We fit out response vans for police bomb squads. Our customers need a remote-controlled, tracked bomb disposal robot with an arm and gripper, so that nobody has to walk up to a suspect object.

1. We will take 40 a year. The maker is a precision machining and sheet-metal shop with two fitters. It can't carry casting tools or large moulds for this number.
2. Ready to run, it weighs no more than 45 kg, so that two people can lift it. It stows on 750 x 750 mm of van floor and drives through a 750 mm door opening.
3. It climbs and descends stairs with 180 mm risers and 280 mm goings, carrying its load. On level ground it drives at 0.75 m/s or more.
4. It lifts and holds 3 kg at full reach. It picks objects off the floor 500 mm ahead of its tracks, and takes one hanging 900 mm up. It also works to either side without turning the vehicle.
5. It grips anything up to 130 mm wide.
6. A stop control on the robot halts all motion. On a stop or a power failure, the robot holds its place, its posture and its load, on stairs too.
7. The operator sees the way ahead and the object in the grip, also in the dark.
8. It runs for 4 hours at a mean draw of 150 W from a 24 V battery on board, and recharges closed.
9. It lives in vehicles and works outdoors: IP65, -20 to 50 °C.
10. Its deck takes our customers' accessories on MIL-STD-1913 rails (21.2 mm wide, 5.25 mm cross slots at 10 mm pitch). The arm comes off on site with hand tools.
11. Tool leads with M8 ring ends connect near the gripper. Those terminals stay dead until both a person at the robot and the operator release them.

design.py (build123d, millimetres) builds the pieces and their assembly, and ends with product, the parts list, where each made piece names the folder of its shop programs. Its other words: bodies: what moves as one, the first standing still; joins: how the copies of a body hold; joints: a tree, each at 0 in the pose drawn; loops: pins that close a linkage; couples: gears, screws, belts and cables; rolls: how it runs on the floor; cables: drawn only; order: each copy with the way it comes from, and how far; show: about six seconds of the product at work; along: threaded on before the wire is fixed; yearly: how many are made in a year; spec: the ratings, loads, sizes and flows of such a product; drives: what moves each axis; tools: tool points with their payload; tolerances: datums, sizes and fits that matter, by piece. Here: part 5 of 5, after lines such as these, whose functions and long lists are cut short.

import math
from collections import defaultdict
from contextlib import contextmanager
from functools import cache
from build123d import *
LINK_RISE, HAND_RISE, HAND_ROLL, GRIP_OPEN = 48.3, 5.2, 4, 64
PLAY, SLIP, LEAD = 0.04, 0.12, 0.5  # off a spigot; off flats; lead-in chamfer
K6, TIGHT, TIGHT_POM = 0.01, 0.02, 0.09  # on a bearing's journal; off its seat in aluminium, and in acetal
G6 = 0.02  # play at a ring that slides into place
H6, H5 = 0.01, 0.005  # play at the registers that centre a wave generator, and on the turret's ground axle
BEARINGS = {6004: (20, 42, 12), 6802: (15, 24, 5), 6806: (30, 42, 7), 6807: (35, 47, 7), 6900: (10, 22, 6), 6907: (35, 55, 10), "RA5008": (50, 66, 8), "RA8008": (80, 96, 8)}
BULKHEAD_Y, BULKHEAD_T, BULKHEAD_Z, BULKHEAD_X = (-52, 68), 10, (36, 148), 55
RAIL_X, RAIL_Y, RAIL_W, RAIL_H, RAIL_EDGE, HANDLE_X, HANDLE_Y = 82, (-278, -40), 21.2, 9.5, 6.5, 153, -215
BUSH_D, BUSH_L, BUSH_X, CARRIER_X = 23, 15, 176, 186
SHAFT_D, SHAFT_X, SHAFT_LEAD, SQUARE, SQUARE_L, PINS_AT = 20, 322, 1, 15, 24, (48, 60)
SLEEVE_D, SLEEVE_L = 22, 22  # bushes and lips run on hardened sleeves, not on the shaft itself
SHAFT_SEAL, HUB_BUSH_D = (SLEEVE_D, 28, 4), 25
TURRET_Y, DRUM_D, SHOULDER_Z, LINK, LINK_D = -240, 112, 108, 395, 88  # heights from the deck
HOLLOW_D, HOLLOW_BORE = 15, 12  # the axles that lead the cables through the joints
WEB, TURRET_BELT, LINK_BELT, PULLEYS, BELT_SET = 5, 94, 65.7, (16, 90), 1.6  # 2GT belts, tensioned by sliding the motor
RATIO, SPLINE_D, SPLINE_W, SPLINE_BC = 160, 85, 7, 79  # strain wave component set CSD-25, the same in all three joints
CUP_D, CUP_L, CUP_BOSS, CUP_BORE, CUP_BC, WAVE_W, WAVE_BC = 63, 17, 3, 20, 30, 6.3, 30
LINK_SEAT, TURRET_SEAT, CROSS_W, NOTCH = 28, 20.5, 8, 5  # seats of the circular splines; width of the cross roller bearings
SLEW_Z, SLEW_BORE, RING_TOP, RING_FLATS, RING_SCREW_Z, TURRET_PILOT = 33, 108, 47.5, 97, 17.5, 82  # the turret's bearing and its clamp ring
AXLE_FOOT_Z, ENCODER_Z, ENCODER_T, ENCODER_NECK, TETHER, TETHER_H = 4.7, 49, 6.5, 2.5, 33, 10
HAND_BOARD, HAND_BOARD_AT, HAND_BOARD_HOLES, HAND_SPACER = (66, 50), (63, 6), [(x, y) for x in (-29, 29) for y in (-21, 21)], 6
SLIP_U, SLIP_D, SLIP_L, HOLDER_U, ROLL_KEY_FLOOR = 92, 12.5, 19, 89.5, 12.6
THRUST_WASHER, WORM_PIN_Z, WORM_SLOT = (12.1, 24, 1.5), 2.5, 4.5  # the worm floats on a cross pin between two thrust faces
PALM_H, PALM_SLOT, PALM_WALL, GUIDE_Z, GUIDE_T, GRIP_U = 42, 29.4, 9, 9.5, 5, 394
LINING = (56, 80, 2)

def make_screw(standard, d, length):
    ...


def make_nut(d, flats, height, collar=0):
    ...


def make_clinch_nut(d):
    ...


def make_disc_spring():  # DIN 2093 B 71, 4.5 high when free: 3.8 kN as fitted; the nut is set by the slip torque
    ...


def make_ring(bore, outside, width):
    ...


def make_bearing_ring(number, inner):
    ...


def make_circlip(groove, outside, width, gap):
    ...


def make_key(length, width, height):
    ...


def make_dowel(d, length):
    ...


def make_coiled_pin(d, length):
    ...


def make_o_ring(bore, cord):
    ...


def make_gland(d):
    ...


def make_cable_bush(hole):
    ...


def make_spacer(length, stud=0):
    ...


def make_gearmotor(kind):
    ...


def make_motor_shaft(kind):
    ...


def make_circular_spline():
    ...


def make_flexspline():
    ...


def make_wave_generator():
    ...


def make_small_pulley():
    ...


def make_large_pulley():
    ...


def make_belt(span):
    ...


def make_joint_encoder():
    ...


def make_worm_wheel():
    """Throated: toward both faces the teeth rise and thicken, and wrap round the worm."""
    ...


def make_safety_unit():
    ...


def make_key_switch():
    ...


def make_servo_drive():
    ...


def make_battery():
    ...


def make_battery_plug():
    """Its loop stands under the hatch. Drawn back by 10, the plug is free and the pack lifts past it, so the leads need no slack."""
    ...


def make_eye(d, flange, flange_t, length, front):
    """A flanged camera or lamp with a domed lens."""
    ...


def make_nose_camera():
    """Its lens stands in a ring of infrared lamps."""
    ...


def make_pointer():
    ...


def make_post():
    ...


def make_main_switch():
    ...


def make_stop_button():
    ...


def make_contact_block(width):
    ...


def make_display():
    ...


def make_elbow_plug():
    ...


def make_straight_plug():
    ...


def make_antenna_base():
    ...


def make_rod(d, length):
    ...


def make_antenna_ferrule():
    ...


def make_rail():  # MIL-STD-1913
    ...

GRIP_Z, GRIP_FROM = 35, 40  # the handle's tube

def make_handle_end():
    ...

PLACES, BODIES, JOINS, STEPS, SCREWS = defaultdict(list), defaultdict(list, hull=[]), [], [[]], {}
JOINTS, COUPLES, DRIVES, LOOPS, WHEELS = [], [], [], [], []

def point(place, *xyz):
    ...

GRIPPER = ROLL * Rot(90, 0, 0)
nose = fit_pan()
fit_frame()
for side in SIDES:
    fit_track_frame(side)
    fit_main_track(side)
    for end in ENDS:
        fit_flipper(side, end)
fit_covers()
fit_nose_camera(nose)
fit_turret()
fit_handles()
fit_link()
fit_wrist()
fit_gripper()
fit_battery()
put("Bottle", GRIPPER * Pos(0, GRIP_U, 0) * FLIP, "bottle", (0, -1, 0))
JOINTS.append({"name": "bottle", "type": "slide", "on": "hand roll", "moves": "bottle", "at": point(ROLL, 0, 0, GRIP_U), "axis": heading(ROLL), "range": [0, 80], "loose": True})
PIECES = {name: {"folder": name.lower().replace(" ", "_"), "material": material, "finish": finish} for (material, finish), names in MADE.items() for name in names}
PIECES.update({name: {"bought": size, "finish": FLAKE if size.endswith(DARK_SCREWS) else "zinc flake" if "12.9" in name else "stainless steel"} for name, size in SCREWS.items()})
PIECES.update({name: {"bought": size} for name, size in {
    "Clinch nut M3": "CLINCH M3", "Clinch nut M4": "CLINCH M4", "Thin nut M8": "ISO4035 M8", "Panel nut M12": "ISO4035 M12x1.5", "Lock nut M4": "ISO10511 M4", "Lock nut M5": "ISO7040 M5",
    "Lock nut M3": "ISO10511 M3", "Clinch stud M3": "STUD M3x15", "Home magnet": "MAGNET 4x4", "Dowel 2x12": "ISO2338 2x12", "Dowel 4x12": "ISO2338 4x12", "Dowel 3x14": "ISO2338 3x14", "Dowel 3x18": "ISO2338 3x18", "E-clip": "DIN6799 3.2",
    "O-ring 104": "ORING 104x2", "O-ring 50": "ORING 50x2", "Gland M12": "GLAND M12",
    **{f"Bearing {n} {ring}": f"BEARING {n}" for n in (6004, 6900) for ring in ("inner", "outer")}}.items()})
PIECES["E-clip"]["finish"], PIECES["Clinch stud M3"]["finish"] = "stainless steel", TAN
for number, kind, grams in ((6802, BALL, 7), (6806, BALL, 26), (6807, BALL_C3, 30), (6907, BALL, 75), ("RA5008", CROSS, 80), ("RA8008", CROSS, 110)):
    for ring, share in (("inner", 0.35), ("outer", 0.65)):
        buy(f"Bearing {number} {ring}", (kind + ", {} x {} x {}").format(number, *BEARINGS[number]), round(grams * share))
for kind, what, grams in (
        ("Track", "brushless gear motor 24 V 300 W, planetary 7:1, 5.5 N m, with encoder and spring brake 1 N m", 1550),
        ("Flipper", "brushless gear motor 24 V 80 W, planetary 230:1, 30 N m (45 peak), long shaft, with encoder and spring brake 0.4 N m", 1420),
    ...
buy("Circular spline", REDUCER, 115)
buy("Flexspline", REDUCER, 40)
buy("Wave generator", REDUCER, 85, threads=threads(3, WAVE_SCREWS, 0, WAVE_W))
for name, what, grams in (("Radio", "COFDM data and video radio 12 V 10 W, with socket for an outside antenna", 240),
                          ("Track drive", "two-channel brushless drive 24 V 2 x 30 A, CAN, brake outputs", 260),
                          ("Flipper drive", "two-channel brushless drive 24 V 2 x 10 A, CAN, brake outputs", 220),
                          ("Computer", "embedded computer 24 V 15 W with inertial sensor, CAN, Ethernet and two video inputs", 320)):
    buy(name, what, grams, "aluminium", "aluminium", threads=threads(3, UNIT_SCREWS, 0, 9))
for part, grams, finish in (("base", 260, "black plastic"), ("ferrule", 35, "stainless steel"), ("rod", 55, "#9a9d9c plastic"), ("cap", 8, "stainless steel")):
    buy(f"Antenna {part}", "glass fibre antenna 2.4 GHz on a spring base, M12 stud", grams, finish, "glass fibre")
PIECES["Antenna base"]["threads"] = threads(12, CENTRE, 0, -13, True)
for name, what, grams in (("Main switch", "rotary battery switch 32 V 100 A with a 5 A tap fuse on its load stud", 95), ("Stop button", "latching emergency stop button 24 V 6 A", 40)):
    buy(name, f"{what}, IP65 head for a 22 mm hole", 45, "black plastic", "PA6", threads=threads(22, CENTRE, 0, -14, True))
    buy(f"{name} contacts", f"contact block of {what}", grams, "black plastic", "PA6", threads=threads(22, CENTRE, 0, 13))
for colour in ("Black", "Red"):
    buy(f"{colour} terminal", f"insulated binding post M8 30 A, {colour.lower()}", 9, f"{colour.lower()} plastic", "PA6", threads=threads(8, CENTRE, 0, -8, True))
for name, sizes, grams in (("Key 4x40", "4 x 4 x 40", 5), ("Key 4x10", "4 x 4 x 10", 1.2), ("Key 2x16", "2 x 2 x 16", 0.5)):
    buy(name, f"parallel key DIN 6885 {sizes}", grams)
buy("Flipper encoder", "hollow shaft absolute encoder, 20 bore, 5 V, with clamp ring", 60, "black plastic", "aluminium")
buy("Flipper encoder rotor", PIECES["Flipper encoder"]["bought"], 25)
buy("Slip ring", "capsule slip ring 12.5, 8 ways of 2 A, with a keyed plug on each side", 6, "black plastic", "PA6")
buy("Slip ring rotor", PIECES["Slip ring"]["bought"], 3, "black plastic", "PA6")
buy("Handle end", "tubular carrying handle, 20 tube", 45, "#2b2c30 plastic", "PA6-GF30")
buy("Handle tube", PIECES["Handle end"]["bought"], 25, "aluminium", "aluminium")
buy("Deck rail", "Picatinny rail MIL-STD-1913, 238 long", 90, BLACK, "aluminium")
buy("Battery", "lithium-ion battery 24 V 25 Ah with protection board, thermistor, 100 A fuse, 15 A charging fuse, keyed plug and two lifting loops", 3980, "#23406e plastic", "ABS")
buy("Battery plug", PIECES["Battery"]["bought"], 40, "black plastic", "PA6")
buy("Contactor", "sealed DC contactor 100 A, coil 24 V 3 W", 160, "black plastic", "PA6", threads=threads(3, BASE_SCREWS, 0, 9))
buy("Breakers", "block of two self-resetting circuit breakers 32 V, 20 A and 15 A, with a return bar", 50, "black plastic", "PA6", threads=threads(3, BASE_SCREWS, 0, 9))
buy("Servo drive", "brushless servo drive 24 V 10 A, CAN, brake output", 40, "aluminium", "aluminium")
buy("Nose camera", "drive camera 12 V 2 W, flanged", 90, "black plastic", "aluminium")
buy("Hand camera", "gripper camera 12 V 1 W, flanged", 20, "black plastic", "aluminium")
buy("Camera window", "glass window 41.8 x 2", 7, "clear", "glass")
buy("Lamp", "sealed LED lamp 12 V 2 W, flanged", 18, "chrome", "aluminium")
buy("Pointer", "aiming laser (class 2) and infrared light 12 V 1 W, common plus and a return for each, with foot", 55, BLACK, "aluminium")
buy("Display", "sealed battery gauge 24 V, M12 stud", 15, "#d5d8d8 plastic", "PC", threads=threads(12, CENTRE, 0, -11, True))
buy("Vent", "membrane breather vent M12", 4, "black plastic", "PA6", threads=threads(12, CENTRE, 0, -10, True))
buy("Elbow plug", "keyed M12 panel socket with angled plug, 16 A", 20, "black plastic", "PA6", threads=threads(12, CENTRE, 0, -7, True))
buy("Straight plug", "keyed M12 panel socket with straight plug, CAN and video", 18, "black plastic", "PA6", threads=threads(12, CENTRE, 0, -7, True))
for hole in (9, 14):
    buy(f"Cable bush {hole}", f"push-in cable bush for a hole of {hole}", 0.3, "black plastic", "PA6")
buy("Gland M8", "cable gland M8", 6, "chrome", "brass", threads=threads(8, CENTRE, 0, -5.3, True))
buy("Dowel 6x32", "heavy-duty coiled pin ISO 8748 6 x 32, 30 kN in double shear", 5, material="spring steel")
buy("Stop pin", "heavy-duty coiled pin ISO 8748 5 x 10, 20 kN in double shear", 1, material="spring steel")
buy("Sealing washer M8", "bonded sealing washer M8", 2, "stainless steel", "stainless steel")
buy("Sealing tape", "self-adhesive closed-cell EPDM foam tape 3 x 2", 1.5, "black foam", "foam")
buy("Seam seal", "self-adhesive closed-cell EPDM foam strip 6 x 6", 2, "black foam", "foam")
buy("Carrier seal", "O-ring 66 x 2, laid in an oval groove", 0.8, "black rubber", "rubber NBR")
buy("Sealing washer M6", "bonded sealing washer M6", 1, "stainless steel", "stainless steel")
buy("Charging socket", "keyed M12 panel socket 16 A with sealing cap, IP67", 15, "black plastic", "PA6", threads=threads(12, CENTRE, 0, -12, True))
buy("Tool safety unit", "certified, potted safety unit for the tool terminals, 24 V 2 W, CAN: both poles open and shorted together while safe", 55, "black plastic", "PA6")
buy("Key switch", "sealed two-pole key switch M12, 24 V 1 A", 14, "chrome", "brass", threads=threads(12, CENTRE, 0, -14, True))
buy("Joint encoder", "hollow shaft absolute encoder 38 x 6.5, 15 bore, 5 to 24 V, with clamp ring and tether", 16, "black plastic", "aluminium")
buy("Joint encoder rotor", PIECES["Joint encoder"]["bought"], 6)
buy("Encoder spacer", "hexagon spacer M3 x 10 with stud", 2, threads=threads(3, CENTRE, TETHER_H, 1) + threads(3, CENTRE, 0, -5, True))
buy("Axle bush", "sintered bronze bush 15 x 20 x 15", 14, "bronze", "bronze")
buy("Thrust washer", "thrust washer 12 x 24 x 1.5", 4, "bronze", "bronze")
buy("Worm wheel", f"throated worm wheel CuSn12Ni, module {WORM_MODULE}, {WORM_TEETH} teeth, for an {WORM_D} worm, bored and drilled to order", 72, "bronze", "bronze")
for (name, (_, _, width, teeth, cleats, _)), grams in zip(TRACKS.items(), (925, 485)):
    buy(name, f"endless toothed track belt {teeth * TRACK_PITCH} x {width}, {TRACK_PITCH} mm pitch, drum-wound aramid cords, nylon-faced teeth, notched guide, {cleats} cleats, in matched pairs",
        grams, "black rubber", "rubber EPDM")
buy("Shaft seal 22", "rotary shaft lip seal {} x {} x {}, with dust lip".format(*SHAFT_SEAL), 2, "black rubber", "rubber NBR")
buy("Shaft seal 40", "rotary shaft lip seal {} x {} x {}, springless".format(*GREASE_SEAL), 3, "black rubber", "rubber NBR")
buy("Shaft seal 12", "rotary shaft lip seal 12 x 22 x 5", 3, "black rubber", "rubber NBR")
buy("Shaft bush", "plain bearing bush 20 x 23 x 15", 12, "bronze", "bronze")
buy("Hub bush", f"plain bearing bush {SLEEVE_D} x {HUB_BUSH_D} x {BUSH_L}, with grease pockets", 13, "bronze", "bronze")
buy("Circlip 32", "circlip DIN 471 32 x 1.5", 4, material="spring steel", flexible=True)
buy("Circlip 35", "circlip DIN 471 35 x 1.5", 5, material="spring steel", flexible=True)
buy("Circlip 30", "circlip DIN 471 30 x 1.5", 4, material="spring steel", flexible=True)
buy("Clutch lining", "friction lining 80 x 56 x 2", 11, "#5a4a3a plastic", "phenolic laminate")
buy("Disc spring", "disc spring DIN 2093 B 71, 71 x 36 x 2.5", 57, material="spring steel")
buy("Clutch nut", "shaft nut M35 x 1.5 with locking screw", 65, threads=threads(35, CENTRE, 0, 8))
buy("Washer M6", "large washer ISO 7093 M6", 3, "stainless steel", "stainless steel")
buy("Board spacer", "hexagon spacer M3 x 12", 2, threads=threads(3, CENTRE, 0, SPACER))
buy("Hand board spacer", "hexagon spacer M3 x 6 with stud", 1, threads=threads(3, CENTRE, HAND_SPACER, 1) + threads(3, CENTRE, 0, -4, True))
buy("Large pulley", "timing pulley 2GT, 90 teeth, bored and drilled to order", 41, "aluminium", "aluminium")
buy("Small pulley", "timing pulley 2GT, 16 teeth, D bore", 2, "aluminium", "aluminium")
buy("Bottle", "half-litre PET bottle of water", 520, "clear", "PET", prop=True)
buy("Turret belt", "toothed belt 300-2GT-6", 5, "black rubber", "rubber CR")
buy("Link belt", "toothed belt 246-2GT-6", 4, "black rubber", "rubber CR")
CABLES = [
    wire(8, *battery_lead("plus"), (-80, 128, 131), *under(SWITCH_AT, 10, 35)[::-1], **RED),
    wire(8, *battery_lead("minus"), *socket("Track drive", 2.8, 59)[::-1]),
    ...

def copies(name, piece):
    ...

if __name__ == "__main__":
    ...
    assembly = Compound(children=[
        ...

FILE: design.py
        *copies("Flipper encoder rotor", make_ring(SHAFT_D - PLAY, 28, 18)),  # Flipper encoder rotor
        *copies("Clutch lining", make_ring(*LINING)),  # Clutch lining
        *copies("Disc spring", make_disc_spring()),  # Disc spring
        *copies("Clutch nut", make_ring(35, 52, 8)),  # Clutch nut
        *copies("Dowel 6x32", make_coiled_pin(6, 32)),  # Dowel 6x32
        *copies("Bearing 6900 inner", make_bearing_ring(6900, True)),  # Bearing 6900 inner
        *copies("Bearing 6900 outer", make_bearing_ring(6900, False)),  # Bearing 6900 outer
        *copies("Washer M6", make_ring(6.4, 18, 1.6)),  # Washer M6
        *copies("Lock nut M4", make_nut(4, 7, 3.2, 5)),  # Lock nut M4
        *copies("Bearing 6907 inner", make_bearing_ring(6907, True)),  # Bearing 6907 inner
        *copies("Bearing 6907 outer", make_bearing_ring(6907, False)),  # Bearing 6907 outer
        *copies("Circlip 35", make_circlip(33, 41, 1.5, 5)),  # Circlip 35
        *copies("Shaft bush", make_ring(20.02, BUSH_D + 0.04, BUSH_L)),  # Shaft bush
        *copies("Hub bush", make_ring(SLEEVE_D + G6, HUB_BUSH_D + 2 * TIGHT, BUSH_L)),  # Hub bush
        *copies("Circlip 32", make_circlip(30.3, 38, 1.5, 5)),  # Circlip 32
        *copies("Bearing 6807 inner", make_bearing_ring(6807, True)),  # Bearing 6807 inner
        *copies("Bearing 6807 outer", make_bearing_ring(6807, False)),  # Bearing 6807 outer
        *copies("Clinch nut M3", make_clinch_nut(3)),  # Clinch nut M3
        *copies("Clinch nut M4", make_clinch_nut(4)),  # Clinch nut M4
        *copies("Lock nut M3", make_nut(3, 5.5, 2.4, 4)),  # Lock nut M3
        *copies("Clinch stud M3", make_rod(3, 15)),  # Clinch stud M3
        *copies("Main switch", make_main_switch()),  # Main switch
        *copies("Main switch contacts", make_contact_block(44)),  # Main switch contacts
        *copies("Stop button", make_stop_button()),  # Stop button
        *copies("Stop button contacts", make_contact_block(30)),  # Stop button contacts
        *copies("Antenna base", make_antenna_base()),  # Antenna base
        *copies("Antenna ferrule", make_antenna_ferrule()),  # Antenna ferrule
        *copies("Antenna rod", make_rod(15, 221)),  # Antenna rod
        *copies("Antenna cap", make_rod(16, 14)),  # Antenna cap
        *copies("Display", make_display()),  # Display
        *copies("Gland M12", make_gland(12)),  # Gland M12
        *copies("Deck rail", make_rail()),  # Deck rail
        *copies("Handle end", make_handle_end()),  # Handle end
        *copies("Handle tube", make_ring(16, 20, BULKHEAD_Y[0] - HANDLE_Y - 2 * GRIP_FROM)),  # Handle tube
        *copies("Nose camera", make_nose_camera()),  # Nose camera
        *copies("Camera window", make_ring(0, 41.8, 2)),  # Camera window
        *copies("Lock nut M5", make_nut(5, 8, 4.7, 6.2)),  # Lock nut M5
        *copies("Circular spline", make_circular_spline()),  # Circular spline
        *copies("Flexspline", make_flexspline()),  # Flexspline
        *copies("Wave generator", make_wave_generator()),  # Wave generator
        *copies("Bearing RA8008 inner", make_bearing_ring("RA8008", True)),  # Bearing RA8008 inner
        *copies("Bearing RA8008 outer", make_bearing_ring("RA8008", False)),  # Bearing RA8008 outer
        *copies("Bearing RA5008 inner", make_bearing_ring("RA5008", True)),  # Bearing RA5008 inner
        *copies("Bearing RA5008 outer", make_bearing_ring("RA5008", False)),  # Bearing RA5008 outer
        *copies("Bearing 6802 inner", make_bearing_ring(6802, True)),  # Bearing 6802 inner
        *copies("Bearing 6802 outer", make_bearing_ring(6802, False)),  # Bearing 6802 outer
        *copies("Joint encoder", make_joint_encoder()),  # Joint encoder
        *copies("Joint encoder rotor", make_ring(HOLLOW_D - H5, 18, ENCODER_NECK + ENCODER_T)),  # Joint encoder rotor
        *copies("Encoder spacer", make_spacer(TETHER_H, 5)),  # Encoder spacer
        *copies("Axle bush", make_ring(HOLLOW_D + G6, CUP_BORE, 15)),  # Axle bush
        *copies("O-ring 104", make_o_ring(104, 2)),  # O-ring 104
        *copies("O-ring 50", make_o_ring(50, 2)),  # O-ring 50
        *copies("Dowel 4x12", make_dowel(4, 12)),  # Dowel 4x12
        *copies("Arm motor", make_gearmotor("Arm")),  # Arm motor
        *copies("Arm motor shaft", make_motor_shaft("Arm")),  # Arm motor shaft
        *copies("Shoulder motor", make_gearmotor("Shoulder")),  # Shoulder motor
        *copies("Shoulder motor shaft", make_motor_shaft("Shoulder")),  # Shoulder motor shaft
        *copies("Large pulley", make_large_pulley()),  # Large pulley
        *copies("Small pulley", make_small_pulley()),  # Small pulley
        *copies("Turret belt", make_belt(TURRET_BELT)),  # Turret belt
        *copies("Servo drive", make_servo_drive()),  # Servo drive
        *copies("Elbow plug", make_elbow_plug()),  # Elbow plug
        *copies("Straight plug", make_straight_plug()),  # Straight plug
        *copies("Stop pin", make_coiled_pin(5, 10)),  # Stop pin
        *copies("Link belt", make_belt(LINK_BELT)),  # Link belt
        *copies("Hand board spacer", make_spacer(HAND_SPACER, 4)),  # Hand board spacer
        *copies("Gland M8", make_gland(8)),  # Gland M8
        *copies("Cable bush 9", make_cable_bush(9)),  # Cable bush 9
        *copies("Cable bush 14", make_cable_bush(14)),  # Cable bush 14
        *copies("Roll gearmotor", make_gearmotor("Roll")),  # Roll gearmotor
        *copies("Roll gearmotor shaft", make_motor_shaft("Roll")),  # Roll gearmotor shaft
        *copies("Key 2x16", make_key(16, 2, 2)),  # Key 2x16
        *copies("Slip ring", make_ring(5.1, SLIP_D, SLIP_L)),  # Slip ring
        *copies("Slip ring rotor", make_rod(5, 29)),  # Slip ring rotor
        *copies("Dowel 3x14", make_dowel(3, 14)),  # Dowel 3x14
        *copies("Bearing 6806 inner", make_bearing_ring(6806, True)),  # Bearing 6806 inner
        *copies("Bearing 6806 outer", make_bearing_ring(6806, False)),  # Bearing 6806 outer
        *copies("Circlip 30", make_circlip(28.6, 36, 1.5, 5)),  # Circlip 30
        *copies("Grip gearmotor", make_gearmotor("Grip")),  # Grip gearmotor
        *copies("Grip gearmotor shaft", make_motor_shaft("Grip")),  # Grip gearmotor shaft
        *copies("Thrust washer", make_ring(*THRUST_WASHER)),  # Thrust washer
        *copies("Worm wheel", make_worm_wheel()),  # Worm wheel
        *copies("Dowel 2x12", make_dowel(2, 12)),  # Dowel 2x12
        *copies("Tool safety unit", make_safety_unit()),  # Tool safety unit
        *copies("Key switch", make_key_switch()),  # Key switch
        *copies("Home magnet", make_ring(0, 4, 4)),  # Home magnet
        *copies("Hand camera", make_eye(20, 24.8, 2, 23, 4)),  # Hand camera
        *copies("Pointer", make_pointer()),  # Pointer
        *copies("Black terminal", make_post()),  # Black terminal
        *copies("Thin nut M8", make_nut(8, 13, 4)),  # Thin nut M8
        *copies("Red terminal", make_post()),  # Red terminal
        *copies("Dowel 3x18", make_dowel(3, 18)),  # Dowel 3x18
        *copies("E-clip", make_circlip(3.2, 7.3, 0.6, 2.7)),  # E-clip
        *copies("Battery", make_battery()),  # Battery
        *copies("Battery plug", make_battery_plug()),  # Battery plug
        *copies("Flat screw M3x8, thread lock", make_screw("ISO10642", 3, 8)),  # Flat screw M3x8, thread lock
        *copies("Button screw M3x6, thread lock", make_screw("ISO7380", 3, 6)),  # Button screw M3x6, thread lock
        *copies("Button screw M3x8, thread lock", make_screw("ISO7380", 3, 8)),  # Button screw M3x8, thread lock
        *copies("Button screw M8x20, thread lock", make_screw("ISO7380", 8, 20)),  # Button screw M8x20, thread lock
        *copies("Cap screw M5x16, thread lock", make_screw("ISO4762", 5, 16)),  # Cap screw M5x16, thread lock
        *copies("Button screw M5x16, thread lock", make_screw("ISO7380", 5, 16)),  # Button screw M5x16, thread lock
        *copies("Flat screw M5x16, thread lock", make_screw("ISO10642", 5, 16)),  # Flat screw M5x16, thread lock
        *copies("Button screw M5x35, thread lock", make_screw("ISO7380", 5, 35)),  # Button screw M5x35, thread lock
        *copies("Button screw M6x16, thread lock", make_screw("ISO7380", 6, 16)),  # Button screw M6x16, thread lock
        *copies("Button screw M6x12, thread lock", make_screw("ISO7380", 6, 12)),  # Button screw M6x12, thread lock
        *copies("Cap screw M4x50, thread lock", make_screw("ISO4762", 4, 50)),  # Cap screw M4x50, thread lock
        *copies("Button screw M6x65, thread lock", make_screw("ISO7380", 6, 65)),  # Button screw M6x65, thread lock
        *copies("Cap screw M4x55, thread lock", make_screw("ISO4762", 4, 55)),  # Cap screw M4x55, thread lock
        *copies("Button screw M5x12, thread lock", make_screw("ISO7380", 5, 12)),  # Button screw M5x12, thread lock
        *copies("Cap screw M5x20, thread lock", make_screw("ISO4762", 5, 20)),  # Cap screw M5x20, thread lock
        *copies("Button screw M4x10, thread lock", make_screw("ISO7380", 4, 10)),  # Button screw M4x10, thread lock
        *copies("Cap screw M5x40, thread lock", make_screw("ISO4762", 5, 40)),  # Cap screw M5x40, thread lock
        *copies("Flat screw M3x10, thread lock", make_screw("ISO10642", 3, 10)),  # Flat screw M3x10, thread lock
        *copies("Cap screw M3x10, thread lock", make_screw("ISO4762", 3, 10)),  # Cap screw M3x10, thread lock
        *copies("Cap screw M3x20, thread lock", make_screw("ISO4762", 3, 20)),  # Cap screw M3x20, thread lock
        *copies("Flat screw M5x12, thread lock", make_screw("ISO10642", 5, 12)),  # Flat screw M5x12, thread lock
        *copies("Button screw M3x12, thread lock", make_screw("ISO7380", 3, 12)),  # Button screw M3x12, thread lock
        *copies("Button screw M3x16, thread lock", make_screw("ISO7380", 3, 16)),  # Button screw M3x16, thread lock
        *copies("Button screw M3x20, thread lock", make_screw("ISO7380", 3, 20)),  # Button screw M3x20, thread lock
        *copies("Cap screw M4x16, thread lock", make_screw("ISO4762", 4, 16)),  # Cap screw M4x16, thread lock
        *copies("Cap screw M2x6, thread lock", make_screw("ISO4762", 2, 6)),  # Cap screw M2x6, thread lock
        *copies("Cap screw M4x30, thread lock", make_screw("ISO4762", 4, 30)),  # Cap screw M4x30, thread lock
        *copies("Set screw M3x4, thread lock", make_screw("ISO4026", 3, 4)),  # Set screw M3x4, thread lock
        *copies("Button screw M3x10, thread lock", make_screw("ISO7380", 3, 10)),  # Button screw M3x10, thread lock
        *copies("Button screw M10x12, thread lock", make_screw("ISO7380", 10, 12)),  # Button screw M10x12, thread lock
        *copies("Cap screw M3x8, thread lock", make_screw("ISO4762", 3, 8)),  # Cap screw M3x8, thread lock
        *copies("Flat screw M3x12, thread lock", make_screw("ISO10642", 3, 12)),  # Flat screw M3x12, thread lock
        *copies("Set screw M3x6, thread lock", make_screw("ISO4026", 3, 6)),  # Set screw M3x6, thread lock
        *copies("Flat screw M3x35, thread lock", make_screw("ISO10642", 3, 35)),  # Flat screw M3x35, thread lock
        *copies("Cap screw M5x16 class 12.9, thread lock", make_screw("ISO4762", 5, 16)),  # Cap screw M5x16 class 12.9, thread lock
        *copies("Cap screw M4x10 class 12.9, thread lock", make_screw("ISO4762", 4, 10)),  # Cap screw M4x10 class 12.9, thread lock
        *copies("Flat screw M3x6, thread lock", make_screw("ISO10642", 3, 6)),  # Flat screw M3x6, thread lock
        *copies("Cap screw M3x25, thread lock", make_screw("ISO4762", 3, 25)),  # Cap screw M3x25, thread lock
        *copies("Flat screw M3x16, thread lock", make_screw("ISO10642", 3, 16)),  # Flat screw M3x16, thread lock
        *copies("Cap screw M3x30 class 12.9, thread lock", make_screw("ISO4762", 3, 30)),  # Cap screw M3x30 class 12.9, thread lock
        *copies("Cap screw M5x12 class 12.9, thread lock", make_screw("ISO4762", 5, 12)),  # Cap screw M5x12 class 12.9, thread lock
        *copies("Cap screw M3x14 class 12.9, thread lock", make_screw("ISO4762", 3, 14)),  # Cap screw M3x14 class 12.9, thread lock
        *copies("Cap screw M4x20 class 12.9, thread lock", make_screw("ISO4762", 4, 20)),  # Cap screw M4x20 class 12.9, thread lock
        *copies("Button screw M6x20, thread lock", make_screw("ISO7380", 6, 20)),  # Button screw M6x20, thread lock
    ])

product = {
    # On shafts, bearings, pinions, pulleys and pins, "glue" is retaining compound; keys, flats and squares carry the torque
    "name": "Tracked bomb disposal robot", "yearly": 40, "pieces": PIECES, "bodies": BODIES, "joins": JOINS, "order": STEPS[0],
    "joints": JOINTS, "couples": COUPLES, "loops": LOOPS, "drives": DRIVES,
    "rolls": {"along": [0, -1, 0], "wheels": WHEELS, "driven_by": "left track"},
    # 24 V battery rail, 100 A fuse in the pack, single cores of 16 mm2: battery -> main switch -> contactor -> track drive, and from there back to the battery.
    #   Charging, 10 A: socket in the tail -> 2 x 1.5 mm2 -> 15 A fuse and protection board in the pack.
    # 24 V drive rail, 95 A at most, behind the contactor: track drive (2 x 30 A) -> 3 x 4 mm2 to each track motor, and a thin cable to its brake and encoder.
    #   Single cores of 10 mm2 feed the breakers and their return bar. 20 A breaker -> 2 x 2.5 mm2 -> flipper drive -> both flipper motors with brakes, and both
    #   shaft encoders at 5 V. 15 A breaker -> 2 x 1.5 mm2 -> plug on the arm's base -> turret drive -> two cores of 1.5 mm2 through turret and shoulder -> shoulder
    #   and wrist drives -> two cores of 1.25 mm2 through the wrist -> hand board. Each of these drives serves its motor, brake and joint encoder. Two plugs and the rail clamps free the arm.
    # Hand board, 3 A: roll motor (1.15 A at most) with brake, encoder and home switch; grip motor (0.85 A at most, measured) with brake and encoder by the slip ring;
    #   12 V for camera, lamp and pointer, with a switch each for lamp, laser and infrared light, off until commanded; 24 V behind a 0.2 A fuse, and CAN, for the tool safety unit.
    # The tool terminals are wired to the safety unit alone. It keeps both apart from the robot and shorted together until its key is turned and the operator arms it.
    # 24 V logic rail, 5 A tap fuse at the main switch and 4 A fuse on the power board: computer, battery gauge, contactor coil. 12 V, 2 A, from it: radio, nose camera, nose lamps.
    # Stop circuit: 24 V -> stop button -> contactor coil -> transistor that the computer's watchdog holds on. With the contactor open, all brakes close.
    # CAN runs from the computer to all drives and the hand board; Ethernet to the radio; analogue video from both cameras to the computer;
    #   coaxial cable from radio to antenna. Where cores branch off a cable, a thin lead is drawn from its plug
    "cables": CABLES,
    "tools": [{"on": "Jaw pad-1", "at": point(GRIPPER, GRIP_OPEN / 2, GRIP_U, 0), "payload_kg": 3}],
    # The seats that centre the wave generators are bored in one set-up.
    "tolerances": {"Link body": {"features": [{"at": [u, 0, LINK_SEAT / 2], "d": SPLINE_D, "size": "H6"} for u in (0, LINK)]},
                   "Turret base": {"features": [{"at": [0, 0, TURRET_SEAT + SPLINE_W / 2], "d": SPLINE_D, "size": "H6", "position": 0.02},
                                                {"at": [0, 0, SLEW_Z + CROSS_W / 2], "d": BEARINGS["RA8008"][1] + H6, "size": "JS6", "position": 0.02}]},
                   "together": [["Roll gear case", "Roll housing"]]},
    # Screws and fittings through the skin, the corners of the foam seals, the spindles and the arm's covers are set in sealant, which isn't drawn
    "spec": {"grams": 45000, "size": [652, None, None], "volts": 24, "watts": 150, "run_hours": 4, "ip": 65, "use": "vehicle, outdoor", "celsius": [-20, 50]},
    "show": [{"move": {"front flippers": 100, "rear flippers": -68, "left track": 360, "right track": 360}, "seconds": 1.5},
             {"move": {"shoulder": -47, "wrist": 19, "grip": 35}, "seconds": 1.2},
             {"move": {"grip": 0}, "seconds": 0.5},
             {"move": {"shoulder": 45, "wrist": -45, "turret": 80}, "seconds": 1.4},
             {"move": {"hand roll": 120}, "seconds": 0.7},
             {"move": {"shoulder": 0, "wrist": 0, "turret": 0, "hand roll": 0, "front flippers": 0, "rear flippers": 0, "left track": 0, "right track": 0}, "seconds": 1.5}]}
